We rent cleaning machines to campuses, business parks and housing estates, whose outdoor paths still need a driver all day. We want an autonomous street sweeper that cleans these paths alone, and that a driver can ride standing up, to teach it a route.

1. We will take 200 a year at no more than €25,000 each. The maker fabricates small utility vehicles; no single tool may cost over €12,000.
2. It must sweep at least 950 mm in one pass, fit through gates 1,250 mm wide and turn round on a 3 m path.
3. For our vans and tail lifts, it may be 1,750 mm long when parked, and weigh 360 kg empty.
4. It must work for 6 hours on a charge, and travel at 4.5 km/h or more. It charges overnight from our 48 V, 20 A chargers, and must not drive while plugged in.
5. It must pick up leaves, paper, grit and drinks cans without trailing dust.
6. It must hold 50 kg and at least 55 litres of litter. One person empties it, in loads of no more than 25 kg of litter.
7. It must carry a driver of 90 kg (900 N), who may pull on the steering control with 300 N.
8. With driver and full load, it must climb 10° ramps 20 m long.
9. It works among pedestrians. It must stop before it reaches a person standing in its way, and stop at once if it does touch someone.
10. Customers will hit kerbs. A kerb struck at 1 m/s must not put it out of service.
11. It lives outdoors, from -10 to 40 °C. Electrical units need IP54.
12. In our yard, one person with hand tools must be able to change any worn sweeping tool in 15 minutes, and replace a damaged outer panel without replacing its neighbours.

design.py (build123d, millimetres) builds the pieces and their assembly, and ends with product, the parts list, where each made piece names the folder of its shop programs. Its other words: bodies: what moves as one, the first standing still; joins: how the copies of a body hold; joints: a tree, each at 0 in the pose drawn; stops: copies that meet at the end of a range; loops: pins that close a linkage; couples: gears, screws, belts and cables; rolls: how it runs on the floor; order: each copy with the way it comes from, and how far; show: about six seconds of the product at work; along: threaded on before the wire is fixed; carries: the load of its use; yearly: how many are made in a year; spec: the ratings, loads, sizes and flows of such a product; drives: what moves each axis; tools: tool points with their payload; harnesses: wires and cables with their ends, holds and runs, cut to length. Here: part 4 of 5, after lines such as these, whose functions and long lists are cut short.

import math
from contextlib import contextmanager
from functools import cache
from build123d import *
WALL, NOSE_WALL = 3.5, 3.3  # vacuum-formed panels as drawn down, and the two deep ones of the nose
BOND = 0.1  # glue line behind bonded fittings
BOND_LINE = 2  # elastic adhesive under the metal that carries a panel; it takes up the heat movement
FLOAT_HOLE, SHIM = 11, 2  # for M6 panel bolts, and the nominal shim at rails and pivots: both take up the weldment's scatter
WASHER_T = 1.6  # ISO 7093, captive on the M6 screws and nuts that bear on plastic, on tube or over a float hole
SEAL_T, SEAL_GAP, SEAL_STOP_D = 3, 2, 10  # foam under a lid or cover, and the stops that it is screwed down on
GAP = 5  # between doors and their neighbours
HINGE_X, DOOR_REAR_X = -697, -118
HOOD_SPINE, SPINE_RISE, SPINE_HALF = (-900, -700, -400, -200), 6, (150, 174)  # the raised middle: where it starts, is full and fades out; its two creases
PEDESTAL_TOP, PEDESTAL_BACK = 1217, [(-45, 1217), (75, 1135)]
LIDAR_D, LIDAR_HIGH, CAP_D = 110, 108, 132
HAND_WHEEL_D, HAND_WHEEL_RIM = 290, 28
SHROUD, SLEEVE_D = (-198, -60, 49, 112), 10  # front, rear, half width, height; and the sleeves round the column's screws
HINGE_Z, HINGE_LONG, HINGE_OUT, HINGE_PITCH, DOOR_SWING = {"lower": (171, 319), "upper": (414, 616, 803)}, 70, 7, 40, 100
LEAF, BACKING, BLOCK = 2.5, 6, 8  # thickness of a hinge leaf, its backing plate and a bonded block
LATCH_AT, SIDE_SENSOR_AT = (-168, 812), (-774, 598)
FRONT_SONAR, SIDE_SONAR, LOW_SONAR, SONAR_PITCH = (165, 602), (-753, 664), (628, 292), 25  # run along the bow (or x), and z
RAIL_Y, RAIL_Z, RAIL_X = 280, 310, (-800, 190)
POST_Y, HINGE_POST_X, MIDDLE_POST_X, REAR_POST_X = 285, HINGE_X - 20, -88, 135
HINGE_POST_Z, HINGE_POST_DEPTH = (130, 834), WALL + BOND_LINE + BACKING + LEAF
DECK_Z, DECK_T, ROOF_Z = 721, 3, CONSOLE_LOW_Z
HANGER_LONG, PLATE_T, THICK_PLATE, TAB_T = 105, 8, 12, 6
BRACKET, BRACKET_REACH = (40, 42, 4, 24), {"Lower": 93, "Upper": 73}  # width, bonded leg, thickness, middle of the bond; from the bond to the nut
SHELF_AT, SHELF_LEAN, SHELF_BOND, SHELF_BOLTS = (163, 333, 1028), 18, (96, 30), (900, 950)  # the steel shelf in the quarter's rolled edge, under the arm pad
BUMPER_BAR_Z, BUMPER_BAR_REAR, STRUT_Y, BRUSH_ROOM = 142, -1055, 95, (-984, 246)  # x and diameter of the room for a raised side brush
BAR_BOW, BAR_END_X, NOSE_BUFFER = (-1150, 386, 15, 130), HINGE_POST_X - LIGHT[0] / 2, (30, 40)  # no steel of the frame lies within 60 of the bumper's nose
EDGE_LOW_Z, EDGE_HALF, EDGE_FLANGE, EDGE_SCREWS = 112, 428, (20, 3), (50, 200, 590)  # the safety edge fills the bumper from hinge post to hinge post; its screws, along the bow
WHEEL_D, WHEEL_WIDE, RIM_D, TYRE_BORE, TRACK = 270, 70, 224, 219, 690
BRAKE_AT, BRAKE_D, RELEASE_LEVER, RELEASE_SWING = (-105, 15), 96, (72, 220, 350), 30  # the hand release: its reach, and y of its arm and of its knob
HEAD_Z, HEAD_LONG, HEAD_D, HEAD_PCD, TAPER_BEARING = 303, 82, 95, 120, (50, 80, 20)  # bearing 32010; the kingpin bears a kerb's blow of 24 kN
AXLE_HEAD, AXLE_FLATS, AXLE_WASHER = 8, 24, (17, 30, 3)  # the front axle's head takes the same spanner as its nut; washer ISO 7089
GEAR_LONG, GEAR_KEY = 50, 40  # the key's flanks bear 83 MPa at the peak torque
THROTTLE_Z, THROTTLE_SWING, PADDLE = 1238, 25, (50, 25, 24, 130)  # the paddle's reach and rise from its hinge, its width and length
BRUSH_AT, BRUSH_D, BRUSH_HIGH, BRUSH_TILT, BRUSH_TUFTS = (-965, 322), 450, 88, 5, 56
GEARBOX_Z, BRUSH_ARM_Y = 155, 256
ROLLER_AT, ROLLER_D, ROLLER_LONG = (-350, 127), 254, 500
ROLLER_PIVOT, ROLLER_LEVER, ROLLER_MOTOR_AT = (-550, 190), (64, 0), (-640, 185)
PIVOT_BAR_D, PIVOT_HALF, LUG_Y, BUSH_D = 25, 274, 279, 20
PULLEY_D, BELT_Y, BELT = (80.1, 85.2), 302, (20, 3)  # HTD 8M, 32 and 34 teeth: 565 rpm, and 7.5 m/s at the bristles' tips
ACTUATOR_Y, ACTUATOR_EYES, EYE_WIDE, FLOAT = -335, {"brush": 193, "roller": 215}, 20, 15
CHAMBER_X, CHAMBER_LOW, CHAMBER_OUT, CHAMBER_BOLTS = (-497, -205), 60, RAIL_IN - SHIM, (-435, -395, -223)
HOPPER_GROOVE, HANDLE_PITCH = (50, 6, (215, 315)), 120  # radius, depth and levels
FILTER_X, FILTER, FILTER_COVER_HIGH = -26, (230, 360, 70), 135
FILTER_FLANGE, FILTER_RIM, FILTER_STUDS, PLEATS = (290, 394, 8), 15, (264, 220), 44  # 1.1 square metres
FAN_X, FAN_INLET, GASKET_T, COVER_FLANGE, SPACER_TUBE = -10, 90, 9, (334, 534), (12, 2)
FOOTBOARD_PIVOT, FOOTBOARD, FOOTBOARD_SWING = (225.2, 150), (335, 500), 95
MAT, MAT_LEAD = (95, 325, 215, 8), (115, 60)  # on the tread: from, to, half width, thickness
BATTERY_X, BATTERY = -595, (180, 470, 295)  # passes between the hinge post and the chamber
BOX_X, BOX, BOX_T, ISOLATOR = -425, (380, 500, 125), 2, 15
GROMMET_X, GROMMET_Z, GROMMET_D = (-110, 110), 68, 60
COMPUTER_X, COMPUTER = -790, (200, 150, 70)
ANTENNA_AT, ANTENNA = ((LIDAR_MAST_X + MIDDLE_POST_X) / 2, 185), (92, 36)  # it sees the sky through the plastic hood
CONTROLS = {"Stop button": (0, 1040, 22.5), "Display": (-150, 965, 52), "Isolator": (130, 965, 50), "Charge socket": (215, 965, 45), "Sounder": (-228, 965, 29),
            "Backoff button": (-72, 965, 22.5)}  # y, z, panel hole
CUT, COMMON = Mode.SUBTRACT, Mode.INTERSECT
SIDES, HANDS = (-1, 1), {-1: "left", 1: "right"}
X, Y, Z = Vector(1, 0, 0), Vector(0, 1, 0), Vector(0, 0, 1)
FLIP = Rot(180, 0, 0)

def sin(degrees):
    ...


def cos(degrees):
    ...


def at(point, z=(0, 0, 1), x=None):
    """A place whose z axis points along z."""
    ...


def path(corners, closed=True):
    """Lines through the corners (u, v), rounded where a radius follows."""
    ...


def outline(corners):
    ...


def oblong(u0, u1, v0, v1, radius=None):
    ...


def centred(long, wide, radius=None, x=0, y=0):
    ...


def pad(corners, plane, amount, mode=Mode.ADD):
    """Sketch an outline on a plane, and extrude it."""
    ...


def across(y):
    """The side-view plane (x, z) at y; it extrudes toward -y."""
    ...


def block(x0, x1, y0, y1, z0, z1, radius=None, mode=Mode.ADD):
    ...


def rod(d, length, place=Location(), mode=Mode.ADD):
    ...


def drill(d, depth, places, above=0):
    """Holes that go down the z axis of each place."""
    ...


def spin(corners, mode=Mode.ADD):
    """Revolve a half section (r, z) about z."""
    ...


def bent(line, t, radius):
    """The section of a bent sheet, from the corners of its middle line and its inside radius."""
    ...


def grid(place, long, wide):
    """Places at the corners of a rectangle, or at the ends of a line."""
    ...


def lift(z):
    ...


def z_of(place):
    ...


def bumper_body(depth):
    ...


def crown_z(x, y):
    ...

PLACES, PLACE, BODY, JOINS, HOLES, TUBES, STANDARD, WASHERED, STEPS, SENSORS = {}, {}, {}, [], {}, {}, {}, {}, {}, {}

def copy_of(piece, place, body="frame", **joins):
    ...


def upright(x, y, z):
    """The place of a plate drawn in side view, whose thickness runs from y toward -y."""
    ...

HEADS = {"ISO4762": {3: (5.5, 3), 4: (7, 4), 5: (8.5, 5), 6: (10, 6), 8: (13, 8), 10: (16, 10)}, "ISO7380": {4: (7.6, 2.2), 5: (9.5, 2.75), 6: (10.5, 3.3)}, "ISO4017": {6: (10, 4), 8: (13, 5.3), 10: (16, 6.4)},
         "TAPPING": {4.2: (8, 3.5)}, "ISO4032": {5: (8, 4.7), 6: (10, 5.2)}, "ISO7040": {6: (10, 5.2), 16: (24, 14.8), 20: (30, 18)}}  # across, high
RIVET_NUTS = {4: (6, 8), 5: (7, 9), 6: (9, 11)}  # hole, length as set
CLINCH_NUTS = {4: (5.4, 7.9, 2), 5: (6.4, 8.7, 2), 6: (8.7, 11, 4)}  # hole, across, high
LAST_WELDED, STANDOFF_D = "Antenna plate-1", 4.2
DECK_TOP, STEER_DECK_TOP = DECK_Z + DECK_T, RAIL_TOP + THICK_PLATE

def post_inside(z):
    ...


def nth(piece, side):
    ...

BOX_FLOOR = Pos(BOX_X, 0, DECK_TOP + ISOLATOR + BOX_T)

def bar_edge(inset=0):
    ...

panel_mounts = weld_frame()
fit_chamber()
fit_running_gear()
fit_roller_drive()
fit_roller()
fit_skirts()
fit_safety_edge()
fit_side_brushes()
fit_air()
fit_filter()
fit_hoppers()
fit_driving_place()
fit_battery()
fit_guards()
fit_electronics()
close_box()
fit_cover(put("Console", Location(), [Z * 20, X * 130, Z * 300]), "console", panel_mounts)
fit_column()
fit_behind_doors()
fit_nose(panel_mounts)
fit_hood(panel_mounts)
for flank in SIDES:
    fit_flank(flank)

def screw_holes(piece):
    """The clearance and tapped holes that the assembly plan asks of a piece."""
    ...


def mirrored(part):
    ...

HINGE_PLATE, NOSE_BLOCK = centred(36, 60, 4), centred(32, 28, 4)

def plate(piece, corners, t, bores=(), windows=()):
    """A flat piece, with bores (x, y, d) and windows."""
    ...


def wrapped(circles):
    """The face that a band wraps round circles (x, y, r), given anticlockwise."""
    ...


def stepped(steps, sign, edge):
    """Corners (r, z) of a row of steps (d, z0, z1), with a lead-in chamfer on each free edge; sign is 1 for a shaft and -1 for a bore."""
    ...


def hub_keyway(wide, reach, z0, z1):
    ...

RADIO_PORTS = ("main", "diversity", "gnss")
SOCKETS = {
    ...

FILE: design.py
    "Roller motor": {"motor": ("lead", (-10, -66, -90), Z), "sense": ("lead", (12, -66, -90), Z)},
    "Steering servo": {"supply": ("Deutsch 4", (0, 40, 180), Y)},
    "Brush gearmotor": {"motor": ("Superseal 2", (42, -16, 0), X)},
    "Actuator case": {"motor": ("M12 5", (38, 0, -4), Z)},
    "Fan": {"motor": ("Superseal 2", (0, -52, 95), -Y)},
    "Shaker motor": {"motor": ("lead", (-22, -25, 22), -X)},
    "Top lidar": {"data": ("M12 8", (0, 0, -4), -Z)},
    "Planar lidar": {"data": ("M12 8", (10, 36, 25), Y), "field": ("M8 4", (10, -36, 25), -Y)},
    "Depth camera": {"data": ("M8 8", (-28, 0, -1), -Z)},
    "Camera": {"data": ("M8 4", (0, 0, -22), -Z)},
    "Sonar": {"data": ("M8 3", (0, 0, -21), -Z)},
    "Range sensor": {"data": ("M8 3", (22, 0, 8), X)},
    "Angle sensor": {"data": ("M5 4", (0, 0, 13), Z)},
    "Footboard switch": {"data": ("lead", (-16, 0, 6), -X)},
    "Stop button": {"contacts": ("M12 4", (0, 0, -45), -Z)},
    "Backoff button": {"contact": ("M8 3", (0, 0, -35), -Z)},
    "Display": {"bus": ("M12 4", (10, 0, -25), -Z), "sounder": ("M8 3", (-13, 0, -25), -Z)},
    "Sounder": {"supply": ("M8 3", (0, 0, -28), -Z)},
    "Throttle case": {"data": ("M8 4", (22, 0, -2), -Z)},
    "Presence mat": {"data": ("M8 3", (*MAT_LEAD, -6), -Z)},
    "Safety edge": {"data": ("lead", (BAR_BOW[0] + 27, 150, BUMPER_BAR_Z + 15), X)},
    "Camera coupler": {"hood": ("M8 4", (-11, -17, 9), -Y), "pedestal": ("M8 4", (11, -17, 9), -Y), "computer": ("M12 8", (-42, 0, 9), -X)},
    "Isolator": {"in": ("ring M6", (0, 12, -30), -Z), "out": ("ring M6", (0, -12, -30), -Z)},
    "Charge socket": {"leads": ("lead", (0, 0, -45), -Z)},
    "Main fuse": {"in": ("ring M6", (0, 25, 30), Z), "out": ("ring M6", (0, -25, 30), Z)},
    "Contactor": {"in": ("ring M6", (0, 15, 55), Z), "out": ("ring M6", (0, -15, 55), Z), "coil": ("Micro-Fit 2x2", (19, 0, 60), Z)},
    "Fuse block": {"minus": ("ring M6", (-20, 30, 30), Z), "drives": ("ring M6", (20, 30, 30), Z), "logic": ("ring M6", (20, 8, 30), Z), "controller": ("XT90", (-15, 5, 38), Z),
                   "servo": ("Mini-Fit 2x1", (-20, -22, 38), Z), "board": ("XT60", (0, -22, 38), Z), "converter": ("Micro-Fit 2x1", (20, -22, 38), Z), "precharge": ("Micro-Fit 2x1", (8, -9, 38), Z)},
    "Motor controller": {"supply": ("XT90", (-40, -30, 40), Z), "traction": ("MR60", (50, 30, 40), Z), "traction sense": ("Micro-Fit 2x4", (20, 35, 40), Z),
                         "roller": ("MR60", (-50, 30, 40), Z), "roller sense": ("Micro-Fit 2x3", (-20, 35, 40), Z), "bus": ("Micro-Fit 2x3", (0, -35, 40), Z)},
    "Converter": {"in": ("Micro-Fit 2x1", (-35, 0, 38), Z), "out": ("Mini-Fit 2x1", (-5, -15, 38), Z)},
    "Safety relay": {"stop": ("Micro-Fit 2x2", (22, -16, 48), Z), "coil": ("Micro-Fit 2x2", (22, 16, 48), Z), "supply": ("Micro-Fit 2x3", (0, 0, 48), Z),
                     "edge": ("Micro-Fit 2x1", (0, -18, 48), Z), "brake": ("Micro-Fit 2x1", (0, 18, 48), Z), "field": ("Micro-Fit 2x2", (-22, 0, 48), Z), "backoff": ("Micro-Fit 2x1", (-22, -18, 48), Z)},
    "Computer": {"supply": ("Deutsch 4", (70, -81, 35), -Y), "left sensors": ("M12 17", (25, -81, 35), -Y), "depth": ("M8 8", (-20, -81, 35), -Y), "shelf camera": ("M8 4", (-70, -81, 35), -Y),
                 "top lidar": ("M12 8", (70, 81, 35), Y), "right sensors": ("M12 17", (25, 81, 35), Y), "battery": ("M8 4", (-8, 81, 35), Y), "planar lidar": ("M12 8", (-40, 81, 35), Y),
                 "hood cameras": ("M12 8", (20, -45, 76), Z), "left tail": ("M12 8", (70, -45, 76), Z), "right tail": ("M12 8", (70, 45, 76), Z),
                 **{port: ("SMA", (30 * k - 60, 45, 76), Z) for k, port in enumerate(RADIO_PORTS)}},
    "Antenna": {port: ("lead", (0, 12 * (k - 1), -6), -Z) for k, port in enumerate(RADIO_PORTS)},
}

BOSSES = {"SB50": (42, 22), "XT90": (26, 15), "MR60": (26, 13), "lead": (10, 10), "M5": (8, 8), "SMA": (8, 8), "M8": (11, 11), "M12": (16, 16), "Deutsch": (22, 22), "XT60": (20, 12)}


def finish_unit(piece):
    """Adds a unit's sockets and terminal studs, and its screw holes."""
    for kind, mouth, way in SOCKETS.get(piece, {}).values():
        if kind.startswith("ring"):
            rod(6, 12, at(mouth, way))
        else:
            pad(centred(*BOSSES.get(kind.split()[0], (15, 12)), 2), Plane(at(mouth, way)).offset(-12), 12)
    screw_holes(piece)


def keyed_shaft(piece, steps, key):
    """The output of a bought drive, with its key: width, reach from the axis, from z, to z."""
    with BuildPart() as part:
        spin([*stepped(steps, 1, 0.5), (0, steps[-1][2]), (0, steps[0][1])])
        block(0, key[1], -key[0] / 2, key[0] / 2, *key[2:])
        screw_holes(piece)
    return part.part


def make_transaxle():
    x, z = BRAKE_AT
    with BuildPart() as part:
        rod(50, 600, at((0, -300, 0), Y))
        extrude(across(20) * wrapped([(0, 0, 78), (x, z, 62)]), 110, dir=-Y)
        rod(118, 165, at((x, 20, z), Y))  # motor
        rod(BRAKE_D, 42, at((x, 185, z), Y))  # brake
        for d, mode in ((BRAKE_D, CUT), (BRAKE_D - 16, Mode.ADD)):
            rod(d, TAB_T + 0.2, upright(x, RELEASE_LEVER[1] + 0.1, z), mode)
        for s in SIDES:
            block(-62, 62, s * RAIL_Y - 20, s * RAIL_Y + 20, 18, 30, 6)
            drill(25.05, 60, [at((0, s * 300, 0), Y * s)])
        finish_unit("Transaxle")
    return part.part


def make_brake_lever():
    """Its knob lies behind the right lower door. Pressed down into its detent, it frees the brake and opens its circuit: the machine can be pushed, and not driven."""
    reach, inner, outer = RELEASE_LEVER
    with BuildPart() as part:
        extrude(wrapped([(0, 0, BRAKE_D / 2 + 2), (-reach, 0, 12)]), TAB_T, dir=Z)
        drill(BRAKE_D - 15.9, TAB_T, [lift(TAB_T)])
        rod(12, outer - inner, Pos(-reach, 0) * FLIP)
        rod(24, 30, Pos(-reach, 0, inner - outer))
    return part.part


def make_half_shaft():
    return keyed_shaft("Half shaft", [(25, 240.2, 300.2), (32, 300.2, 308), (24.98, 308, 352)], (8, 15.5, 312, 346))


def make_tyre():
    half = WHEEL_WIDE / 2
    with BuildPart() as part:
        spin([(TYRE_BORE / 2, -half), (WHEEL_D / 2, 2 - half, 9), (WHEEL_D / 2, half - 2, 9), (TYRE_BORE / 2, half)])
    return part.part


def make_steering_servo():
    with BuildPart() as part:
        spin([(0, -3), (20, -3), (20, 0), (31, 0), (31, 85), (0, 85)])
        block(-30, 30, -30, 30, 85, 205, 6)
        drill(17.05, 23, [lift(-3) * FLIP])
        finish_unit("Steering servo")
    return part.part


def make_servo_shaft():
    return keyed_shaft("Servo shaft", [(13.98, -36, -13), (17, -13, 19.8)], (5, 9, -34, -15))


def make_roller_motor():
    with BuildPart() as part:
        spin([(0, 4), (23, 4), (23, 0), (48, 0), (48, -14), (45, -14), (45, -80), (52, -80), (52, -250, 8), (0, -250)])
        block(-22, 24, -76, -45, -150, -94, 4)
        drill(20.05, 34, [lift(4)])
        finish_unit("Roller motor")
    return part.part


def make_roller_motor_shaft():
    return keyed_shaft("Roller motor shaft", [(20, -29.8, 36), (16.98, 36, 59)], (5, 10.5, 39, 57))


def pulley(d):
    """Teeth left off"""
    with BuildPart() as part:
        spin([(8.5, 0), (d / 2 + 4, 0), (d / 2 + 4, 0.8), (d / 2, 0.8), (d / 2, 21.2), (d / 2 + 4, 21.2), (d / 2 + 4, 22), (20, 22), (20, 24), (8.5, 24)])
        hub_keyway(5, 10.8, 0, 24)
    return part.part


def make_motor_pulley():
    return pulley(PULLEY_D[0])


def make_roller_pulley():
    return pulley(PULLEY_D[1])


def make_belt():
    with BuildPart() as part:
        for grown, mode in ((BELT[1], Mode.ADD), (0, CUT)):
            extrude(wrapped([(*ROLLER_MOTOR_AT, PULLEY_D[0] / 2 + grown), (*ROLLER_AT, PULLEY_D[1] / 2 + grown)]), BELT[0], dir=Z, mode=mode)
    return part.part


def make_roller_brush():
    """Six chevron rows of tufts on a core with a driving slot at each end."""
    tip, pitch = math.sqrt(ROLLER_D**2 / 4 - 100), ROLLER_LONG / 10
    tuft = Solid.extrude(outline([(38, -4), (tip, -10), (tip, 10), (38, 4)]), (0, 0, pitch - 2))
    with BuildPart() as part:
        spin(oblong(22.6, 40, -ROLLER_LONG / 2, ROLLER_LONG / 2))
        add([Rot(0, 0, 60 * row + 8 * abs(k + 0.5)) * lift(pitch * k + 1) * tuft for row in range(6) for k in range(-5, 5)])
        for s in SIDES:
            pad(centred(8.2, 48, 4, 0, s * ROLLER_LONG / 2), Plane.YZ.offset(-41), 82, CUT)
    return part.part


def make_side_brush():
    """A cone of tufts that stand shoulder to shoulder."""
    disc_z, step = BRUSH_HIGH - 12, 180 / BRUSH_TUFTS
    tufts = lambda z, r, deep: Wire([Edge.make_spline([Vector(r - deep * (k % 2), 0, z).rotate(Axis.Z, step * k) for k in range(2 * BRUSH_TUFTS)], periodic=True)])
    with BuildPart() as part:
        add(Solid.make_loft([tufts(0, BRUSH_D / 2, 5), tufts(disc_z, 100, 2)], ruled=True))
        spin([(0, 0), (160, 0), (58, disc_z), (0, disc_z)], CUT)
        spin(oblong(15, 102, disc_z, BRUSH_HIGH))
        screw_holes("Side brush")
    return part.part


def make_brush_gearmotor():
    with BuildPart() as part:
        pad([(-34, BRUSH_AT[1] - BRUSH_ARM_Y), (-34, -32, 30), (34, -32, 6), (34, BRUSH_AT[1] - BRUSH_ARM_Y)], Plane.XY.offset(-31), 62)
        rod(60, 124, at((34, 30, 0), X))
        drill(16.05, 62, [lift(31)])
        finish_unit("Brush gearmotor")
    return part.part


def make_brush_shaft():
    with BuildPart() as part:
        rod(15.98, 92, lift(-62))
        drill(6, 20, [at((0, 10, BRUSH_HIGH + 20 - GEARBOX_Z), Y)])
    return part.part


def eye(slot=0):
    for d, mode in ((20, Mode.ADD), (10.05, CUT)):
        pad(oblong(-d / 2, d / 2, -d / 2, d / 2 + slot, d / 2), across(EYE_WIDE / 2), EYE_WIDE, mode)


def make_actuator_case():
    with BuildPart() as part:
        block(-19, 57, -19, 19, -50, -13, 16)
        block(-9, 9, -EYE_WIDE / 2, EYE_WIDE / 2, -13, 0)
        rod(30, 110, lift(-160))
        rod(34, 75, Pos(38, 0, -125))
        eye()
        drill(18.1, 100, [lift(-160) * FLIP])
        finish_unit("Actuator case")
    return part.part


def make_actuator_rod():
    """The broom's weight holds the lever's stud in one end of the slotted eye; over a bump it rides toward the other."""
    with BuildPart() as part:
        rod(18, 110)
        eye(FLOAT)
    return part.part


def make_filter_frame():
    """As clamped, with the seal on its flange squeezed."""
    long, wide, high = FILTER
    with BuildPart() as part:
        pad(centred(*FILTER_FLANGE[:2], 12), Plane.XY.offset(-FILTER_FLANGE[2]), FILTER_FLANGE[2])
        pad(centred(long, wide, 8), Plane.XY, high - 8)
        pad(centred(long - 2 * FILTER_RIM, wide - 2 * FILTER_RIM), Plane.XY.offset(-FILTER_FLANGE[2]), 2 * high, CUT)
        screw_holes("Filter frame")
    return part.part


def make_filter_pleats():
    long, wide = (size - 2 * FILTER_RIM for size in FILTER[:2])
    folds = [(wide * (k / (2 * PLEATS) - 0.5), (FILTER[2] - 8) * (k % 2) - 6) for k in range(2 * PLEATS + 1)]
    with BuildPart() as part:
        pad(folds + [(y, z + 14) for y, z in folds[::-1]], Plane.YZ.offset(-long / 2), long)
    return part.part


def make_shaker_motor():
    with BuildPart() as part:
        block(-38, 38, -14, 14, 0, 5, 5)
        rod(38, 76, at((0, -38, 21), Y))
        finish_unit("Shaker motor")
    return part.part


def make_fan():
    with BuildPart() as part:
        block(-55, 55, -115, 115, 0, 4, 10)
        rod(184, 62)
        block(0, 150, 18, 92, 4, 62)
        rod(88, 60, lift(62))
        rod(178, 53, lift(6), CUT)
        block(0, 150, 21, 88, 7, 59, mode=CUT)
        drill(FAN_INLET, 6, [lift(6)])
        drill(10.05, 31, [lift(90)])
        finish_unit("Fan")
    return part.part


def make_fan_wheel():
    blade = Solid.extrude(Plane.XY.offset(10) * outline([(42, 0), (70, 22), (69, 24), (41, 2)]), (0, 0, 43))
    with BuildPart() as part:
        spin([(0, 53), (75, 53), (75, 56), (5, 56), (5, 89.8), (0, 89.8)])
        add([Rot(0, 0, 40 * k) * blade for k in range(9)])
    return part.part


def cased(piece, long, wide, high, foot):
    """A unit in a box, on a foot (long, wide) 4 thick."""
    with BuildPart() as part:
        pad(centred(long, wide, 5), Plane.XY, high)
        pad(centred(*foot, 4), Plane.XY, 4)
        finish_unit(piece)
    return part.part


def make_battery():
    return cased("Battery", *BATTERY, (150, BATTERY[1] + 58))


def make_computer():
    return cased("Computer", *COMPUTER, (COMPUTER[0] + 30, 130))


def make_motor_controller():
    return cased("Motor controller", 136, 104, 32, (162, 104))


def make_contactor():
    return cased("Contactor", 58, 52, 55, (24, 76))


def make_main_fuse():
    return cased("Main fuse", 34, 82, 30, (24, 108))


def make_fuse_block():
    return cased("Fuse block", 68, 78, 30, (24, 102))


def make_converter():
    return cased("Converter", 122, 72, 30, (148, 40))


def make_safety_relay():
    return cased("Safety relay", 67, 54, 42, (24, 78))


def make_top_lidar():
    r = LIDAR_D / 2
    with BuildPart() as part:
        spin([(0, 0), (r, 0), (r, 46), (r - 2, 48), (r - 2, LIDAR_HIGH - 14), (r, LIDAR_HIGH - 12), (r, LIDAR_HIGH), (9.5, LIDAR_HIGH), (9.5, LIDAR_HIGH + 6), (0, LIDAR_HIGH + 6)])
        finish_unit("Top lidar")
    return part.part


def make_antenna():
    d, high = ANTENNA
    with BuildPart() as part:
        spin([(0, 0), (d / 2, 0), (d / 2 - 3, high, 12), (0, high)])
        finish_unit("Antenna")
    return part.part


def make_planar_lidar():
    with BuildPart() as part:
        pad(centred(60, 60, 8), Plane.XY, 50)
        spin([(0, 0), (28, 0), (20, -27), (0, -27)])
        finish_unit("Planar lidar")
    return part.part


def make_depth_camera():
    with BuildPart() as part:
        pad(centred(76, 22, 9), Plane.XY, 36)
        drill(10, 1, [Pos(x, 0, 36) for x in (-24, 0, 24)])
        finish_unit("Depth camera")
    return part.part


def make_camera():
    with BuildPart() as part:
        spin([(0, -20), (12.4, -20), (12.4, BOND), (21, BOND), (21, 4), (18, 5), (17, 20, 9), (6, 20), (6, 18.5), (0, 18.5)])
        finish_unit("Camera")
    return part.part


def make_sonar():
    with BuildPart() as part:
        pad(centred(47, 22, 8), Plane.XY.offset(-19), 14.2)
        for place in grid(lift(-5), SONAR_PITCH, 0):
            rod(17.8, 6.5, place)
        finish_unit("Sonar")
    return part.part


def make_range_sensor():
    with BuildPart() as part:
        pad(centred(36, 32, 5), Plane.XY, 16)
        rod(24, 10, lift(16))
        finish_unit("Range sensor")
    return part.part


def make_angle_sensor():
    with BuildPart() as part:
        rod(48, 10)
        finish_unit("Angle sensor")
    return part.part


def make_footboard_switch():
    with BuildPart() as part:
        pad(centred(28, 24, 3), Plane.XY, 12)
        finish_unit("Footboard switch")
    return part.part


def control(piece, deep, section):
    """A panel control on a square flange: its depth behind the panel, and the half section in front."""
    with BuildPart() as part:
        pad(centred(66, 66, 6), Plane.XY, 4)
        rod(CONTROLS[piece][2] - 0.5, deep, lift(-deep))
        spin([(0, 4), *section, (0, section[-1][1])])
        finish_unit(piece)
    return part.part


def make_stop_button():
    return control("Stop button", 42, [(14, 4), (14, 20), (20, 20), (20, 34, 8)])


def make_backoff_button():
    return control("Backoff button", 32, [(15, 4), (15, 14), (11, 14), (11, 12)])


def make_display():
    return control("Display", 22, [(30, 4), (29, 12, 2)])


def make_isolator():
    return control("Isolator", 30, [(27, 4), (25, 16), (17, 16), (16, 34, 3)])


def make_charge_socket():
    return control("Charge socket", 42, [(25, 4), (25, 14), (28, 14), (28, 24, 3)])


def make_sounder():
    return control("Sounder", 25, [(21, 4), (19, 16, 3)])


def make_hand_wheel():
    r, dish = (HAND_WHEEL_D - HAND_WHEEL_RIM) / 2, 50
    spoke = Solid.make_loft([Plane.YZ.offset(x) * path(centred(wide, 13, 5, 0, z)) for x, wide, z in ((20, 44, 16), (r, 26, dish))], ruled=True)
    with BuildPart() as part:
        with Locations(lift(dish)):
            Torus(r, HAND_WHEEL_RIM / 2, rotation=(0, 0, 180))
        spin([(7.5, 0), (30, 0), (40, 14), (40, 36, 4), (16, 36), (16, 25), (7.5, 25)])
        add([Rot(0, 0, 120 * k) * spoke for k in range(3)])
        knob = Rot(0, 0, 120) * Pos(r - 22, 0, dish - 10)
        rod(14, 30, knob)
        add(knob * lift(42) * Solid.make_sphere(20))
        hub_keyway(5, 9.8, 0, 25)
        screw_holes("Hand wheel")
    return part.part


def make_throttle_case():
    with BuildPart() as part:
        pad([(-15, 0), (15, 0), (15, 30, 12), (-15, 30, 12)], Plane.YZ.offset(-29), 58)
        drill(8.1, 30, [at((0, 0, 16), X)], 30)
        finish_unit("Throttle case")
    return part.part


def make_throttle_lever():
    """A straight paddle under the wheel's rim, parallel to its hinge: lifted by 20 it drives ahead, pressed down it drives astern, and let go it brakes."""
    reach, rise, wide, long = PADDLE
    with BuildPart() as part:
        pad(centred(wide, long, 8, reach), Plane.XY.offset(rise - 3), 6)
        rod(8, 64, at((0, -32, 0), Y))
        for y in (-29.3, 34.3):
            extrude(across(y) * wrapped([(0, 0, 8), (reach - 4, rise - 1.5, 4)]), 5, dir=-Y)
    return part.part


def make_presence_mat():
    x0, x1, half, t = MAT
    with BuildPart() as part:
        block(x0, x1, -half, half, 0, t, 10)
        for x in range(x0 + 15, x1 - 10, 20):
            block(x - 3, x + 3, -half, half, t - 1.5, t, mode=CUT)
        finish_unit("Presence mat")
    return part.part


def make_safety_edge():
    """Switch strips under the skin of a foam body, which is cast to the bumper's inside on a flanged aluminium back."""
    (wide, t), seat = EDGE_FLANGE, BUMPER_BAR_Z + PLATE_T
    with BuildPart() as part:
        add(bumper_body(WALL + 1))
        block(-1300, BAR_END_X, -EDGE_HALF, EDGE_HALF, EDGE_LOW_Z, seat + t, mode=COMMON)
        pad(bar_edge(), Plane.XY, seat, CUT)
        pad(bar_edge(wide), Plane.XY.offset(seat), t, CUT)
        drill(BRUSH_ROOM[1], BUMPER_BAR_Z, grid(Pos(BRUSH_ROOM[0], 0, BUMPER_BAR_Z), 0, 2 * BRUSH_AT[1]))
        finish_unit("Safety edge")
    return part.part


def make_camera_coupler():
    with BuildPart() as part:
        pad(centred(72, 28, 4), Plane.XY, 18)
        finish_unit("Camera coupler")
    return part.part


def hinge_leaf(piece, way):
    """A cranked leaf with its knuckle. The dogs of the two knuckles meet when the door is shut, and when it is wide open."""
    low, half, dog = -HINGE_OUT - HINGE_POST_DEPTH, HINGE_LONG / 2, (360 - DOOR_SWING) / 2
    with BuildPart() as part:
        pad([(way * x, z) for x, z in ((0.6, 0), (0.6, low), (35, low), (35, low + LEAF), (0.6 + LEAF, low + LEAF), (0.6 + LEAF, 0))], across(30), 60)
        rod(13, half + 3, at((0, way * 3, 0), Y * -way), CUT)
        rod(12, half - 3, at((0, way * 3, 0), Y * way))
        add(at((0, way * 3, 0), Y * -way) * Solid.make_cylinder(6, 5.95, angle=dog))
        if way < 0:
            rod(6, 22, at((0, -3, 0), Y))
        else:
            rod(6.1, 24, at((0, -3, 0), Y), CUT)
        screw_holes(piece)
    return part.part


def make_left_hinge_pin():
    return hinge_leaf("Left hinge pin", -1)


def make_left_hinge_socket():
    return hinge_leaf("Left hinge socket", 1)


def make_right_hinge_pin():
    return mirrored(make_left_hinge_pin())


def make_right_hinge_socket():
    return mirrored(make_left_hinge_socket())


def make_latch_housing():
    with BuildPart() as part:
        pad(centred(28, 90, 12), Plane.XY, 7)
        rod(21.6, 13, lift(-13))
        drill(10.1, 20, [lift(7)])
        screw_holes("Latch housing")
    return part.part


def make_latch_handle():
    with BuildPart() as part:
        pad(centred(18, 76, 8), Plane.XY.offset(7.1), 4)
        rod(10, 20.6, lift(-13.5))
        pad(centred(7, 7), Plane.XY.offset(-16.5), 3)
        screw_holes("Latch handle")
    return part.part


def make_latch_cam():
    """Bears behind the quarter's front edge."""
    edge = DOOR_REAR_X + GAP / 2 - LATCH_AT[0]
    with BuildPart() as part:
        pad([(-10, -17), (edge - 4, -17), (edge + 2, -7), (edge + 10, -7), (edge + 10, -WALL - 0.1), (edge, -WALL - 0.1), (edge - 6, -13.5), (-10, -13.5)], across(9), 18)
        pad(centred(7.05, 7.05), Plane.XY.offset(-17), 4, CUT)
    return part.part


def make_turn_catch_base():
    with BuildPart() as part:
        pad(centred(22, 58, 6), Plane.XY, 4)
        spin([(0, 4), (10, 4), (10, 8), (4, 8), (4, 13.1), (9, 13.1), (9, 16), (0, 16)])
        screw_holes("Turn catch base")
    return part.part


def make_turn_catch_arm():
    with BuildPart() as part:
        pad(oblong(-11, 72, -11, 11, 10), Plane.XY.offset(8), 5)
        drill(8.1, 5, [lift(13)])
    return part.part


def make_hopper_handle():
    with BuildPart() as part:
        pad(bent([(s * HANDLE_PITCH / 2, z) for s in SIDES for z in (36, 0)[::s]], 14, 6), across(11), 22)
        screw_holes("Hopper handle")
    return part.part


def round_unit(piece, section):
    with BuildPart() as part:
        spin(section)
        screw_holes(piece)
    return part.part


def grommet(piece, d, wall, bore):
    return round_unit(piece, [(bore / 2, -3), (d / 2 + 3, -3), (d / 2 + 3, 0), (d / 2, 0), (d / 2, wall), (d / 2 + 3, wall), (d / 2 + 3, wall + 3), (bore / 2, wall + 3)])


def make_box_grommet():
    """Its membrane, which closes round each cable, is left off"""
    return grommet("Box grommet", GROMMET_D, BOX_T, GROMMET_D - 8)


def make_cover_grommet():
    """Its membrane is left off"""
    return grommet("Cover grommet", 20, WALL, 10)


def make_tie_mount():
    with BuildPart() as part:
        pad(centred(19, 19, 3), Plane.XY, 1)
        block(-6, 6, -4, 4, 1, 4)
        block(-2.6, 2.6, -4, 4, 1, 2.8, mode=CUT)
    return part.part


def make_door_magnet():
    return round_unit("Door magnet", oblong(0, 11, 0, 9.75))


def make_sensor_magnet():
    return round_unit("Sensor magnet", oblong(0, 3, 0, 3))


def bobbin(piece, d, high):
    return round_unit(piece, [(0, -10), (3, -10), (3, 0), (d / 2, 0), (d / 2, high), (0, high)])


def make_rubber_mount():
    return bobbin("Rubber mount", 25, ISOLATOR)


def make_nose_buffer():
    return bobbin("Nose buffer", *NOSE_BUFFER)


def rivet_nut(d):
    """Its thin head, and the bulge behind the wall, are left off"""
    return round_unit(None, oblong(d / 2, RIVET_NUTS[d][0] / 2, -RIVET_NUTS[d][1], 0))


def make_rivet_nut_m4():
    return rivet_nut(4)


def make_rivet_nut_m5():
    return rivet_nut(5)


def make_rivet_nut_m6():
    return rivet_nut(6)


def make_seal_stop():
    return round_unit("Seal stop", oblong(2.65, SEAL_STOP_D / 2, 0, SEAL_GAP))


def make_shroud_sleeve():
    return round_unit("Shroud sleeve", oblong(2.65, SLEEVE_D / 2, 0, 3))


def make_rail_shim():
    return round_unit("Rail shim", oblong(3.2, 12, 0, SHIM))


def make_pivot_shim():
    return round_unit("Pivot shim", oblong(8.05, 11, 0, SHIM))


def make_hinge_bond():
    return plate("Hinge bond", HINGE_PLATE, BOND_LINE)


def make_block_bond():
    return plate("Block bond", NOSE_BLOCK, BOND_LINE)


def make_bracket_bond():
    return plate("Bracket bond", centred(32, BRACKET[0], 2), BOND_LINE)


def make_shelf_bond():
    return plate("Shelf bond", centred(*SHELF_BOND, 4), BOND_LINE)


def make_circlip():
    with BuildPart() as part:
        spin(oblong(7.15, 9.35, 0, 1))
        block(0, 10, -1, 1, 0, 1, mode=CUT)
    return part.part


def make_end_washer():
    return round_unit("End washer", oblong(4.2, 18, 0, 3))


def make_small_end_washer():
    return round_unit("Small end washer", oblong(2.65, 11, 0, 3))


def make_spring_pin_8x80():
    return round_unit("Spring pin 8x80", oblong(2.5, 4, 0, 80))


def make_spring_pin_4x14():
    return round_unit("Spring pin 4x14", oblong(1.2, 2, 0, 14))


def key(wide, high, long):
    with BuildPart() as part:
        pad(centred(wide, long, wide / 2), Plane.YZ, high)
    return part.part


def make_key_8x7x40():
    return key(8, 7, GEAR_KEY)


def make_key_5x5x14():
    return key(5, 5, 14)


def hexagon(flats):
    return [(flats / math.sqrt(3) * cos(60 * k), flats / math.sqrt(3) * sin(60 * k)) for k in range(6)]


def make_shoulder_screw():
    with BuildPart() as part:
        spin([(0, -18), (6, -18), (6, 0), (7.99, 0), (7.99, 16), (12, 16), (12, 27), (0, 27)])
        pad(hexagon(8), Plane.XY.offset(21), 6, CUT)
    return part.part


BEARINGS = {6002: (15, 32, 9, 20.4), 6204: (20, 47, 14, 28.6), 32004: (20, 42, 15, 31), 32010: (*TAPER_BEARING, 65)}  # bore, outside, width, over the inner ring
def make_bearing_ring(size, inner):
    """The inner ring carries the row of balls"""
    bore, outside, wide, middle = BEARINGS[size]
    taper, seat, race = 2 * (size > 30000), (bore if inner else outside) / 2, middle / 2 + 0.02 * (not inner)
    balls = [] if taper else [(race, 0.25 * wide), (race + 0.35 * wide, wide / 2, 0.15 * wide), (race, 0.75 * wide)]
    return round_unit(None, [(seat, 0), (race - taper, 0), *balls, (race + taper, wide), (seat, wide, 1.2) if taper and inner else (seat, wide)])


def make_standard(norm):
    """A screw, nut or clip, to its standard's main sizes."""
    kind, size = norm.split()
    d, *length = map(float, size.lstrip("M").split("x"))
    with BuildPart() as part:
        if kind == "DIN6799":
            spin(oblong(d / 2, d, 0, 1))
            block(0, d, -0.42 * d, 0.42 * d, 0, 1, mode=CUT)
            return part.part
        if kind == "STANDOFF":
            spin(oblong(d / 2, STANDOFF_D / 2, 0, length[0]))
            return part.part
        if kind == "ISO7089":
            spin(oblong(AXLE_WASHER[0] / 2, AXLE_WASHER[1] / 2, 0, AXLE_WASHER[2]))
            return part.part
        if kind in ("STUD", "ISO2338"):
            rod(d, length[0])
            return part.part
        if kind == "DIN315":
            spin([(0, 0), (d, 0), (0.8 * d, 1.3 * d), (0, 1.3 * d)])
            for s in SIDES:
                pad([(s * x * d, z * d) for x, z in ((0.7, 0.45), (0.9, 0.45), (2.5, 1.9), (2.5, 2.3), (1.7, 2.6), (0.7, 1.3))], across(0.2 * d), 0.4 * d)
            rod(d, 2 * d, mode=CUT)
            return part.part
        if kind == "CLINCH":
            shank, wide, high = CLINCH_NUTS[d]
            spin([(d / 2, -0.9), (shank / 2, -0.9), (shank / 2, 0), (wide / 2, 0), (wide / 2, high), (d / 2, high)])
            return part.part
        wide, high = HEADS[kind][d]
        if kind in ("ISO4017", "ISO4032", "ISO7040"):
            pad(hexagon(wide), Plane.XY, high)
        else:
            crown = [(wide / 2, high)] if kind == "ISO4762" else [(wide / 2, 0.15 * high), (0.4 * wide, 0.62 * high), (0.23 * wide, high)]
            spin([(0, 0), (wide / 2, 0), *crown, (0, high)])
            pad(hexagon(0.62 * d), Plane.XY.offset(0.4 * high), high, CUT)
        if kind == "ISO7040":
            rod(0.9 * wide, 0.3 * d, lift(high))
        if length:
            rod(d, length[0], FLIP)
        else:
            rod(d, 2 * high, mode=CUT)
    return part.part


def make_washered(norm):
    """A screw or nut with a captive large washer."""
    with BuildPart() as part:
        add(make_standard(norm))
        spin(oblong(3.2, 9, -WASHER_T, 0))
    return part.part


# ---------------------------------------------------------------- wiring
# Rails
#   48 V main, 45 A: battery, 60 A fuse, isolator, contactor. The contactor feeds the fuse block's drive side; its logic side is fed ahead of the contactor.
#   48 V drives, as fused: motor controller 40 A, steering servo 7.5 A, drive board 15 A, and on it each side brush 4 A, fan 7 A, shaker 2 A. 48 V logic: converter 7.5 A.
#   Precharge: a relay's NO contact and a self-limiting 50 ohm PTC on the vehicle board join the two 7.5 A ways, and fill the drives' capacitors before the contactor closes.
#   24 V, 8 A: converter to vehicle board, and on by its fuses: computer 4 A, display and sounder 1 A, motor controller's logic 1 A, safety relay 5 A, footboard 0.5 A.
#   SAFE24, 4 A at most: from the safety relay's contact to the lift bridges, and the enables of motor controller and drive board. 5 V and PoE for the sensors: computer.
# Drivers and inputs, with the harness that reaches each
#   Transaxle and its Hall sensors: motor controller, "Traction"; its brake likewise, through a contact of the safety relay. Roller motor and its Hall sensors: motor controller, "Roller".
#   Steering servo, with its own driver and encoder: "Steering". Side brushes, fan and shaker: drive board. Lift actuators and their potentiometers: vehicle board.
#   Hand wheel sensor, throttle, footboard switch and presence mat: vehicle board. With the board down, it drives only while the mat is stood on.
#   Lidars, cameras, sonars, range sensors and antenna: computer. Sounder, for starting and reversing: display.
#   The stop button, the planar lidar's protective field or the safety edge opens the safety relay: the contactor drops, SAFE24 goes off, and the brake's coil is cut, so that its spring closes it.
#   The field reaches 0.8 m beyond the bumper, which covers a stop on the level from full speed, or with a driver from the motor controller's limit of 1.3 m/s, and from its limit of 0.6 m/s down a 10 degree ramp; it shrinks only at the creep speed of 0.2 m/s, which the safety edge takes up.
#   A relay's NO contact on the vehicle board gives 24 V to the safety relay's RUN input; it pulls in only while the contactor's mirror contact shows that the main one is open.
#   The coils of the RUN and precharge relays hang on READY24, live while no guard is tripped, through the charge socket's pilot contact: with a charger plugged in, nothing drives.
#   While the backoff button is held, the safety relay passes over edge and field but keeps FORWARD24 off, so that the motor controller can only creep astern.
#   The CAN bus is terminated in the computer and in the display.
#   The battery's management board reports charge, current and temperature to the computer's second CAN port, "Battery data", which is terminated in both units.
HARNESSES, TIE_MOUNTS = [], []
IN_BOX, IN_NOSE, IN_HOOD = "@rear panel", "@upper nose", "Camera visor-1"  # the steps after which harnesses are laid
CUT_LENGTHS = {  # free lengths from end or hold to the next, run by run
    "Battery": [195, 200, 61, 205], "Isolator": [335, 180, 310, 125, 96, 96], "Charging": [215, 435, 145, 175, 800], "Drive feed": [245], "Logic feed": [265],
    "Controller supply": [195], "Drive board supply": [265], "Precharge": [175], "Converter input": [115], "Converter output": [125],
    "Traction": [265, 215, 105, 195, 170, 66, 80, 51, 55, 240], "Roller": [265, 190, 125, 205, 176, 68, 80, 54, 55], "Steering": [430, 280, 135, 235],
    "Left brush": [350, 165, 270, 135, 425], "Right brush": [620, 165, 270, 135, 425], "Brush lift": [300, 285], "Roller lift": [305, 290], "Fan": [445, 250],
    "Shaker": [410, 275], "Controller bus": [265], "Drive board bus": [180], "Relay supply": [250], "Contactor coil": [125],
    "Safety edge": [670, 140, 420, 235, 160, 120], "Protective field": [570, 170, 200, 275], "Backoff": [585, 305],
    "Computer": [380, 165], "Battery data": [130, 140, 145], "Display": [550, 245], "Sounder": [115], "Stop": [545, 365], "Hand wheel": [595, 225, 178],
    "Throttle": [610, 225, 178], "Footboard": [400, 215, 295, 115, 175, 70, 160, 178, 195], "Top lidar": [215, 245, 320, 225], "Planar lidar": [305, 180],
    "Depth camera": [200, 125], "Shelf camera": [290], "Hood cameras": [170, 325], "Hood camera": [325, 165, 275], "Pedestal camera": [175, 255],
    "Antenna": [150, 145, 145, 325, 95, 90, 85, 125, 110, 100],
    "Left sensors": [125, 180, 130, 120, 385, 135, 120, 160, 440, 105, 125], "Left tail": [350, 260, 265, 205, 205, 190, 205, 200, 170],
    "Right sensors": [125, 180, 130, 120, 385, 135, 120, 160, 445, 105, 125], "Right tail": [350, 260, 260, 205, 205, 190, 205, 200, 170],
}


def socket(copy, name, leaves=None, stacked=0, **more):
    """An end on a bought unit; leaves is the way a ring terminal points."""
    kind, mouth, way = SOCKETS[copy.rpartition("-")[0]][name]
    place = Plane(PLACE[copy] * at(mouth, way) * lift(stacked))
    return {"on": copy, "by": kind, "at": list(place.origin), "out": list(leaves or place.z_dir), "row": list(place.z_dir if leaves else place.x_dir), **more}


def header(board, reference, **more):
    return {"board": f"{board} board-1", "ref": reference, "keyed": "numbered sleeve, and the length of its lead", **more}


def tie(copy, point, along):
    return {"tie": copy, "at": list(point), "along": list(along)}


def saddle(copy, near, along, d=6, facing=Z):
    """A tie on a mount, which sits on the nearest face of a tube, or on a plate that faces the given way; d is the bundle's diameter."""
    frame, piece = Plane(PLACE[copy]), copy.rpartition("-")[0]
    p = frame.to_local_coords(Vector(near))
    if piece in TUBES:
        w, h = TUBES[piece][0]
        way, half = (X * math.copysign(1, p.X), w / 2) if abs(p.X) - w / 2 > abs(p.Y) - h / 2 else (Y * math.copysign(1, p.Y), h / 2)
        face = PLACE[copy] * at(way * half + Z * p.Z, way)
    else:
        face = at(near, facing)
    place = at(face.position, z_of(face), along)
    TIE_MOUNTS.append({"put": [copy_of("Tie mount", place, glue=copy)], "from": list(z_of(place)), "travel": 15})
    return tie(TIE_MOUNTS[-1]["put"][0], (place * lift(4.3 + d / 2)).position, along)


def breakout(point, along):
    return {"at": list(point), "along": list(along)}


def harness(name, ends, runs, after=IN_BOX, cover=None, branches=None, **conductors):
    """Each run lists ends by name, holds, and the points that the fitter leads it past. cover is on the first run, and branches on the others."""
    holds, laid, lengths = [], [], iter(CUT_LENGTHS.get(name, ()))
    for run in runs:
        via = []
        for k, stop in enumerate(run, 1):
            if isinstance(stop, tuple):
                via.append(list(stop))
                continue
            if isinstance(stop, dict) and stop not in holds:
                holds.append(stop)
            via += [stop if isinstance(stop, str) else f"h{holds.index(stop) + 1}", *([next(lengths, 0)] if k < len(run) else [])]
        sheath = cover if run is runs[0] else branches
        laid.append({"via": via, "cover": sheath} if sheath else via)
    HARNESSES.append({"name": name, "after": after, "ends": ends, "holds": {f"h{k}": hold for k, hold in enumerate(holds, 1)}, "runs": laid, **conductors})


def pin_to_pin(a, b, size, cores, first=1):
    """Wires for cores (net, colour, amps), in the order of the pins."""
    return [[net, f"{a}.{first + k}", f"{b}.{k + 1}", f"{size} {colour}", amps] for k, (net, colour, amps) in enumerate(cores)]


def cored(a, b, kind, d, cores, first=1):
    """The like as a cable."""
    return {"kind": kind, "d": d, "from": a, "to": b, "cores": [[net, str(first + k), str(k + 1), colour, amps] for k, (net, colour, amps) in enumerate(cores)]}


def link(name, a, way, b, size, cores, cover=None, after=IN_BOX):
    harness(name, {"a": a, "b": b}, [["a", *way, "b"]], after, cover, wires=pin_to_pin("a", "b", size, cores))


def cable(name, a, way, b, kind, d, cores=(), after=IN_BOX):
    ready_made = {"kind": kind, "d": d, "from": "a", "to": "b", "amps": 0.4}
    harness(name, {"a": a, "b": b}, [["a", *way, "b"]], after, cables=[cored("a", "b", kind, d, cores) if cores else ready_made])


def entry(grommet, side, dx=0, dz=0):
    """The way out of the electronics box, through its front (0) or rear (1) grommet."""
    return [(BOX_X + GROMMET_X[grommet] + dx, side * (BOX[1] / 2 + dy), BOX_FLOOR.position.Z + GROMMET_Z + dz) for dy in (-20, 15)]


def supply(net, amps):
    return [(net, "red", amps), ("GND", "black", amps)]


def two_channels(net):
    return [(f"{net}{k}", colour, 0.05) for k, colour in enumerate(("brown", "white", "blue", "black"), 1)]


def phases(amps):
    return [("U", "yellow", amps), ("V", "green", amps), ("W", "blue", amps)]


CAN = [("CANH", "yellow", 0.05), ("CANL", "green", 0.05)]
PACK_CAN = [("+5V", "brown", 0.05), ("PACK_CANH", "white", 0.05), ("GND", "blue", 0.05), ("PACK_CANL", "black", 0.05)]  # M8 pins as in CiA 303-1; the 5 V feeds the pack's isolated port
ENABLE, FORWARD = ("SAFE24", "orange", 0.02), ("FORWARD24", "blue", 0.02)
HALLS = [*supply("+5V", 0.05), ("HALL_U", "yellow", 0.01), ("HALL_V", "green", 0.01), ("HALL_W", "blue", 0.01)]
VIDEO = [*supply("+5V", 0.2), ("VIDEO+", "green", 0.01), ("VIDEO-", "white", 0.01)]
HEAVY_WIRE, CAMERA_CABLE = "10 mm2 silicone", ("4x0.14 twisted-pair cable", 3.8)  # the silicone wire bears 75 A


def wire_supply():
    fork = breakout((-548, 212, 803), -Y)
    harness("Battery", {"battery": socket("Battery-1", "main"), "fuse": socket("Main fuse-1", "in", Y), "minus": socket("Fuse block-1", "minus", Y)},
            [["battery", (-628, 335, 610), saddle("Waist rail-2", (-600, 307, 706), Z + X * 0.5, 14), (-565, 315, 765), *entry(0, 1, -10, -6)[::-1], fork], [fork, "fuse"], [fork, (-585, 150, 810), (-590, 80, 790), "minus"]],
            cover="braid", wires=[["PACK+", "battery.1", "fuse.1", HEAVY_WIRE + " red", 45], ["GND", "battery.2", "minus.1", HEAVY_WIRE + " black", 45]])
    inner, outer = breakout((-312, 200, 818), Y), breakout((45, 180, 965), X)
    harness("Isolator", {"fuse": socket("Main fuse-1", "out", X), "contactor": socket("Contactor-1", "in", Y), "in": socket("Isolator-1", "in", Y), "out": socket("Isolator-1", "out", Y)},
            [[inner, *entry(1, 1, 6, 10), (-260, 300, 840), saddle("Middle post-2", (-88, 263, 900), X, 14), (-10, 215, 945), outer], ["fuse", (-520, 125, 795), (-490, 170, 820), (-360, 165, 820), inner], ["contactor", inner], [outer, "in"], [outer, "out"]],
            cover="braid", wires=[["FUSED+", "fuse.1", "in.1", HEAVY_WIRE + " red", 45], ["MAIN+", "out.1", "contactor.1", HEAVY_WIRE + " orange", 45]])
    fork = saddle("Middle post-2", (-88, 265, 935), -X, 10)
    harness("Charging", {"socket": socket("Charge socket-1", "leads"), "battery": socket("Battery-1", "charge"), "board": header("Vehicle", "J14")},
            [["socket", (20, 250, 960), fork, (-170, 290, 850), (-200, 315, 720), *(saddle("Waist rail-2", (x, 285, 686), -X, 10) for x in (-340, -480)), (-540, 310, 640), "battery"],
             [fork, (-200, 300, 880), (-275, 305, 815), *entry(1, 1, 14, -8)[::-1], (-345, 150, 850), (-440, -40, 848), "board"]], cover="braid", branches="sleeve",
            wires=pin_to_pin("socket", "battery", "AWG12 silicone", supply("CHARGE+", 20)) + pin_to_pin("socket", "board", "AWG22", [("READY24", "grey", 0.03), ("UNPLUGGED24", "white", 0.03)], 3))
    link("Drive feed", socket("Contactor-1", "out", -X), [(-400, 30, 805), (-490, 28, 790)], socket("Fuse block-1", "drives", X), HEAVY_WIRE, [("+48V", "red", 42)])
    link("Logic feed", socket("Contactor-1", "in", -X, 2), [(-400, 40, 825), (-490, 12, 800)], socket("Fuse block-1", "logic", X), HEAVY_WIRE, [("MAIN+", "orange", 4)])
    link("Controller supply", socket("Fuse block-1", "controller"), [(-560, 10, 838), (-480, 55, 840)], socket("Motor controller-1", "supply"), "6 mm2 silicone", supply("+48V", 32))
    link("Drive board supply", socket("Fuse block-1", "board"), [(-540, -50, 825), (-400, -110, 810)], header("Drive", "J1"), "AWG14 silicone", supply("+48V", 9)[::-1], "twisted")
    link("Precharge", socket("Fuse block-1", "precharge", keyed="orange sleeve"), [(-560, -75, 822)], header("Vehicle", "J13"), "AWG18", [("LOGIC+", "orange", 1.1), ("+48V", "red", 1.1)], "twisted")
    link("Converter input", socket("Fuse block-1", "converter"), [(-500, -22, 815)], socket("Converter-1", "in"), "AWG18", supply("LOGIC+", 4), "twisted")
    link("Converter output", socket("Converter-1", "out"), [(-442, -65, 820)], header("Vehicle", "J1"), "AWG18", supply("+24V", 6), "twisted")

def wire_drives():
    for name, unit, feed, grommet, inner, way, outer, more in (
        ("Traction", "Transaxle-1", "traction", 1, (-370, 170, 835), [(-290, 310, 770), saddle("Waist rail-2", (-270, 307, 706), X - Z, 10), *(saddle("Middle post-2", (-110, 285, z), -Z, 10) for z in (590, 490)), (-135, 305, 410), saddle("Rail-2", (-138, 307, 310), -Z, 10), (-145, 312, 220)],
         breakout((-118, 280, 165), (0.3, -1, -0.2)), [("BRAKE-", "brown", 0.5)]),
        ("Roller", "Roller motor-1", "roller", 0, (-480, 170, 838), [(-520, 310, 780), saddle("Waist rail-2", (-500, 307, 706), X * 0.4 - Z, 10),
          *(saddle("Chamber side-1", (-445, CHAMBER_OUT, z), -Z, 10, Y) for z in (540, 420)), (-475, 312, 335), saddle("Rail-2", (-560, 307, 305), -X - Z * 0.5, 10), (-615, 298, 266)], breakout((-636, 225, 256), -Y), []),
    ):
        fork = breakout(inner, (grommet - 0.5, 1, 0))
        ends = {"power": socket("Motor controller-1", feed, keyed="coloured sleeve"), "sense": socket("Motor controller-1", feed + " sense"), "motor": socket(unit, "motor"), "halls": socket(unit, "sense")}
        runs = [[fork, *entry(grommet, 1, 8 - 18 * grommet, 6 - 8 * grommet), *way, outer], ["power", fork], ["sense", fork], [outer, "motor"], [outer, "halls"]]
        wires = pin_to_pin("power", "motor", "AWG14 silicone", phases(17)) + pin_to_pin("sense", "halls", "AWG24 silicone", HALLS + more)
        if more:
            ends["relay"] = socket("Safety relay-1", "brake", keyed="white sleeve")
            runs.append(["relay", (-320, 40, 845), (-372, 130, 842), fork])
            wires += [["BRAKE+", "sense.7", "relay.1", "AWG24 silicone white", 0.5], ["BRAKE_SAFE", "relay.2", "halls.7", "AWG24 silicone grey", 0.5]]
        harness(name, ends, runs, cover="braid", wires=wires)
    fork = breakout((-560, 60, 845), Y)
    harness("Steering", {"power": socket("Fuse block-1", "servo"), "bus": header("Vehicle", "J5"), "servo": socket("Steering servo-1", "supply")},
            [[fork, (-550, 170, 840), *entry(0, 1, -10, 12), (-590, 295, 790), saddle("Roof stub-2", (-717, 266, 745), -X), (-800, 235, 680), (-885, 205, 612), "servo"], ["power", (-590, -10, 835), fork], ["bus", (-595, -70, 825), (-595, 0, 848), fork]],
            cover="braid", wires=pin_to_pin("servo", "power", "AWG18", supply("+48V", 5)), cables=[cored("servo", "bus", "2x0.34 twisted-pair cable", 4.4, CAN, 3)])
    for s, hand in HANDS.items():
        rail, post, k = nth("Waist rail", s), nth("Hinge post", s), 1 + (s > 0)
        out = [(-352, -160, 812)] if s < 0 else [(-338, -90, 830), (-335, 120, 845)]
        way = [*out, *entry(1, s, -6, -14), (-345, s * 305, 760), saddle(rail, (-420, s * 304, 706), -X), (-490, s * 305, 680), saddle(rail, (-570, s * 285, 686), -X), (-695, s * 312, 655),
               *(saddle(post, (HINGE_POST_X, s * (post_inside(z) - 4), z), -Z) for z in (540, 410)), (-685, s * 328, 320), (-700, s * 328, 240), (-770, s * 330, 200)]
        cable(f"{hand.capitalize()} brush", header("Drive", f"J{2 + k}"), way, socket(nth("Brush gearmotor", s), "motor"), "2x1.0 flex cable", 5.8, [(f"FEED{k}", "red", 2), (f"MOTOR{k}", "blue", 2)])
    for name, reference, case, x, dx in (("Brush", "J10", "Actuator case-2", -565, -4), ("Roller", "J11", "Actuator case-1", -480, 10)):
        way = [(-538 + dx, -150, 805), *entry(0, -1, dx, -8), (-535 + 2 * dx, -303, 770), saddle("Waist rail-1", (x, -304, 706), -Z)]
        cores = [(f"{name.upper()}_A", "brown", 1.5), (f"{name.upper()}_B", "blue", 1.5), *supply("+3V3", 0.01), (f"{name.upper()}_POS", "white", 0.01)]
        cable(f"{name} lift", header("Vehicle", reference), way, socket(case, "motor"), "5x0.5 flex cable", 5.8, cores)
    cable("Fan", header("Drive", "J5"), [(-314, -160, 812), *entry(1, -1, 4, -6), (-260, -295, 825), saddle("Middle post-1", (-88, -266, 890), X), (-20, -190, 940)], socket("Fan-1", "motor"), "2x1.0 cable", 5.8, [("FEED3", "red", 4.5), ("MOTOR3", "blue", 4.5)])
    way = [(-295, -160, 800), *entry(1, -1, 14, -8), (-260, -285, 810), tie("Middle post-1", (-107, -278, 880), Z), (-100, -225, 925), (-98, -170, 880), (-98, -170, 845), (-88, -142, 826)]
    link("Shaker", header("Drive", "J6", fitted_in_place=True), way, socket("Shaker motor-1", "motor"), "AWG18 silicone", [("FEED4", "red", 0.7), ("MOTOR4", "blue", 0.7)], "twisted")


def wire_controls():
    link("Controller bus", header("Vehicle", "J4"), [(-470, -75, 830), (-430, 30, 845)], socket("Motor controller-1", "bus"), "AWG20", [*supply("DRIVE24", 0.1), *CAN, ENABLE, FORWARD], "twisted")
    link("Drive board bus", header("Vehicle", "J7"), [(-430, -170, 790), (-330, -172, 785)], header("Drive", "J2"), "AWG22", [*CAN, ENABLE], "twisted")
    link("Relay supply", header("Vehicle", "J6"), [(-430, -105, 825), (-320, -50, 832)], socket("Safety relay-1", "supply", keyed="red sleeve"), "AWG20",
         [("RELAY24", "red", 3.4), ("GND", "black", 0.4), ("RUN", "white", 0.01), ("SAFE24", "orange", 3), FORWARD, ("READY24", "grey", 0.03)], "twisted")
    link("Contactor coil", socket("Safety relay-1", "coil", keyed="blue sleeve"), [(-272, 20, 838)], socket("Contactor-1", "coil", keyed="blue sleeve"), "AWG20",
         [*supply("COIL+", 0.3), ("MIRROR1", "white", 0.01), ("MIRROR2", "grey", 0.01)], "twisted")
    way = [(-330, -45, 842), (-450, 100, 850), (-525, 190, 835), *entry(0, 1, 6, -14), (-575, 295, 765), saddle("Deck-1", (-660, 225, DECK_TOP), -X - Y, 5), (-730, 170, 745),
           saddle("Waist cross tube-1", (-736, 165, 706), -Z, 5), saddle("Cross tube-1", (-780, 190, 345), -X, 5), saddle("Nose rail-2", (-1000, 155, 310), -X, 5), (-1060, 135, 290),
           saddle("Bumper strut-2", (-1072, STRUT_Y + PLATE_T / 2, 225), -Z, 5, Y), (-1080, 135, 168)]
    cable("Safety edge", socket("Safety relay-1", "edge", keyed="black sleeve"), way, socket("Safety edge-1", "data"), "2x0.34 cable", 4, [("EDGE1", "brown", 0.01), ("EDGE2", "white", 0.01)])
    way = [(-350, -50, 848), (-480, -150, 845), *entry(0, -1, 8, 10), (-575, -315, 800), saddle("Deck-1", (-640, -270, DECK_TOP), -X, 4), (-722, -205, 748),
           saddle("Waist cross tube-1", (-736, -185, 706), -Z, 4), (-790, -150, 675), saddle("Deck-1", (-885, -105, DECK_Z), -X, 4, -Z), (-985, -125, 650), (-1030, -120, 590)]
    cable("Protective field", socket("Safety relay-1", "field", keyed="green sleeve"), way, socket("Planar lidar-1", "field", keyed="green sleeve"), "4x0.14 cable", 3.8, two_channels("FIELD"))
    way = [(-305, -100, 835), *entry(1, -1, -17, 8), (-285, -310, 870), saddle("Middle post-1", (-88, -266, 987), X, 4), (10, -95, 975)]
    cable("Backoff", socket("Safety relay-1", "backoff", keyed="grey sleeve"), way, socket("Backoff button-1", "contact", keyed="grey sleeve"), "2x0.25 cable", 3.8, [("BACKOFF1", "brown", 0.01), ("BACKOFF2", "white", 0.01)])
    way = [(-565, -155, 818), *entry(0, -1, -8, 8), (-570, -300, 790), saddle("Deck-1", (-665, -245, DECK_TOP), Y - X), (-718, -160, 759)]
    cable("Computer", header("Vehicle", "J2"), way, socket("Computer-1", "supply"), "4x0.5 twisted-pair cable", 6, supply("COMPUTER24", 2.5) + CAN)
    way = [(-665, 318, 640), saddle("Waist rail-2", (-665, 304, 706), Z - X * 0.3, 4), (-682, 280, 742), saddle("Deck-1", (-720, 210, DECK_TOP), -X - Y * 0.7, 4), (-780, 172, 750)]
    cable("Battery data", socket("Battery-1", "data"), way, socket("Computer-1", "battery", keyed="numbered sleeve"), *CAMERA_CABLE, PACK_CAN)
    way = [(-430, -150, 820), (-345, -185, 825), *entry(1, -1, -8, 10), (-270, -305, 850), saddle("Middle post-1", (-88, -266, 940), X), (20, -150, 962)]
    cable("Display", header("Vehicle", "J3"), way, socket("Display-1", "bus", keyed="numbered sleeve"), "4x0.5 twisted-pair cable", 6, supply("DISPLAY24", 0.2) + CAN)
    cable("Sounder", socket("Display-1", "sounder"), [(58, -196, 965)], socket("Sounder-1", "supply"), "2x0.25 cable", 3.8, supply("ALARM", 0.1))
    way = [(-280, -90, 840), *entry(1, -1, 6, 12), (-260, -295, 865), saddle("Middle post-1", (-88, -266, 965), X), (-30, -130, 1020), (15, -15, 1040)]
    cable("Stop", socket("Safety relay-1", "stop", keyed="yellow sleeve"), way, socket("Stop button-1", "contacts", keyed="yellow sleeve"), "4x0.34 cable", 5, two_channels("STOP"))
    way = [(-460, -155, 800), (-350, -200, 810), *entry(1, -1, -2, 2), (-275, -290, 870), (-180, -250, 960), tie("Top cross tube-1", (-182, -170, 1015), Y), tie("Lidar mast-1", (-182, 0, 1110), Z), (-150, -20, 1170), (-169, 0, PEDESTAL_TOP)]
    cable("Hand wheel", header("Vehicle", "J8"), way, socket("Angle sensor-1", "data"), "4x0.14 cable", 3.8, [*supply("+3V3", 0.02), ("ANGLE_A", "white", 0.01), ("ANGLE_B", "grey", 0.01)])
    way = [(-445, -150, 805), (-350, -190, 818), *entry(1, -1, 14, 4), (-265, -285, 850), (-165, -250, 950), saddle("Top cross tube-2", (-107, -170, 1015), Y, 4), saddle("Column mast-1", (-107, 0, 1110), Z, 4), (-120, 20, 1205)]
    cable("Throttle", header("Vehicle", "J12"), way, socket("Throttle case-1", "data"), "4x0.14 cable", 3.8, [*supply("+3V3", 0.02), ("THROTTLE_A", "white", 0.01), ("THROTTLE_B", "grey", 0.01)])
    (x, z), fork = FOOTBOARD_PIVOT, breakout((100, -245, 185), Y - Z)
    way = [(-455, -190, 795), (-360, -210, 800), *entry(1, -1, -15, -4), (-305, -300, 770), saddle("Waist rail-1", (-220, -303, 706), X), tie("Middle post-1", (-106, -290, 560), -Z), (-105, -310, 380), saddle("Rail-1", (-40, -303, 310), X),
           saddle("Rail-1", (70, -303, 310), X), (110, -295, 235), fork]
    over_hinge = [(120, -190, 150), saddle("Rear cross tube-1", (170, -130, 168), Y, 4), tie("Pivot bar-3", (x, 10, z - PIVOT_BAR_D / 2 - 2.5), Y), (x + 24, 55, z + 10), (x + 32, MAT_LEAD[1], z + 90)]
    wires = pin_to_pin("board", "switch", "AWG22", [*supply("FOOT24", 0.02), ("FOOT", "white", 0.01)]) + pin_to_pin("board", "mat", "AWG24 flex", [("FOOT24", "red", 0.01), ("RIDER", "grey", 0.01)], 4)
    harness("Footboard", {"board": header("Vehicle", "J9"), "switch": socket("Footboard switch-1", "data"), "mat": socket("Presence mat-1", "data")},
            [["board", *way], [fork, "switch"], [fork, *over_hinge, "mat"]], cover="sleeve", branches="sleeve", wires=wires)


def under_hood(x, y, along):
    return {"by": "tape", "on": "Hood-1", "at": [x, y, crown_z(x, y) + SPINE_RISE - 7], "along": list(along)}


def sensor_harness(name, sensors, runs):
    """One plug at the computer, and a sealed branch to each sensor; a camera's is a twisted-pair cable."""
    ends, wires, cables, pin = {"computer": socket("Computer-1", name.lower(), keyed="numbered sleeve")}, [], [], 1
    for end, copy in sensors.items():
        ends[end] = socket(copy, "data", keyed="the length of its branch")
        cores = VIDEO if copy.startswith("Camera") else [*supply("+5V", 0.1), (end.upper(), "white", 0.01)]
        if cores is VIDEO:
            cables.append(cored("computer", end, *CAMERA_CABLE, cores, pin))
        else:
            wires += pin_to_pin("computer", end, "AWG26", cores, pin)
        pin += len(cores)
    harness(name, ends, runs, IN_NOSE, "braid", "shrink", wires=wires, cables=cables)
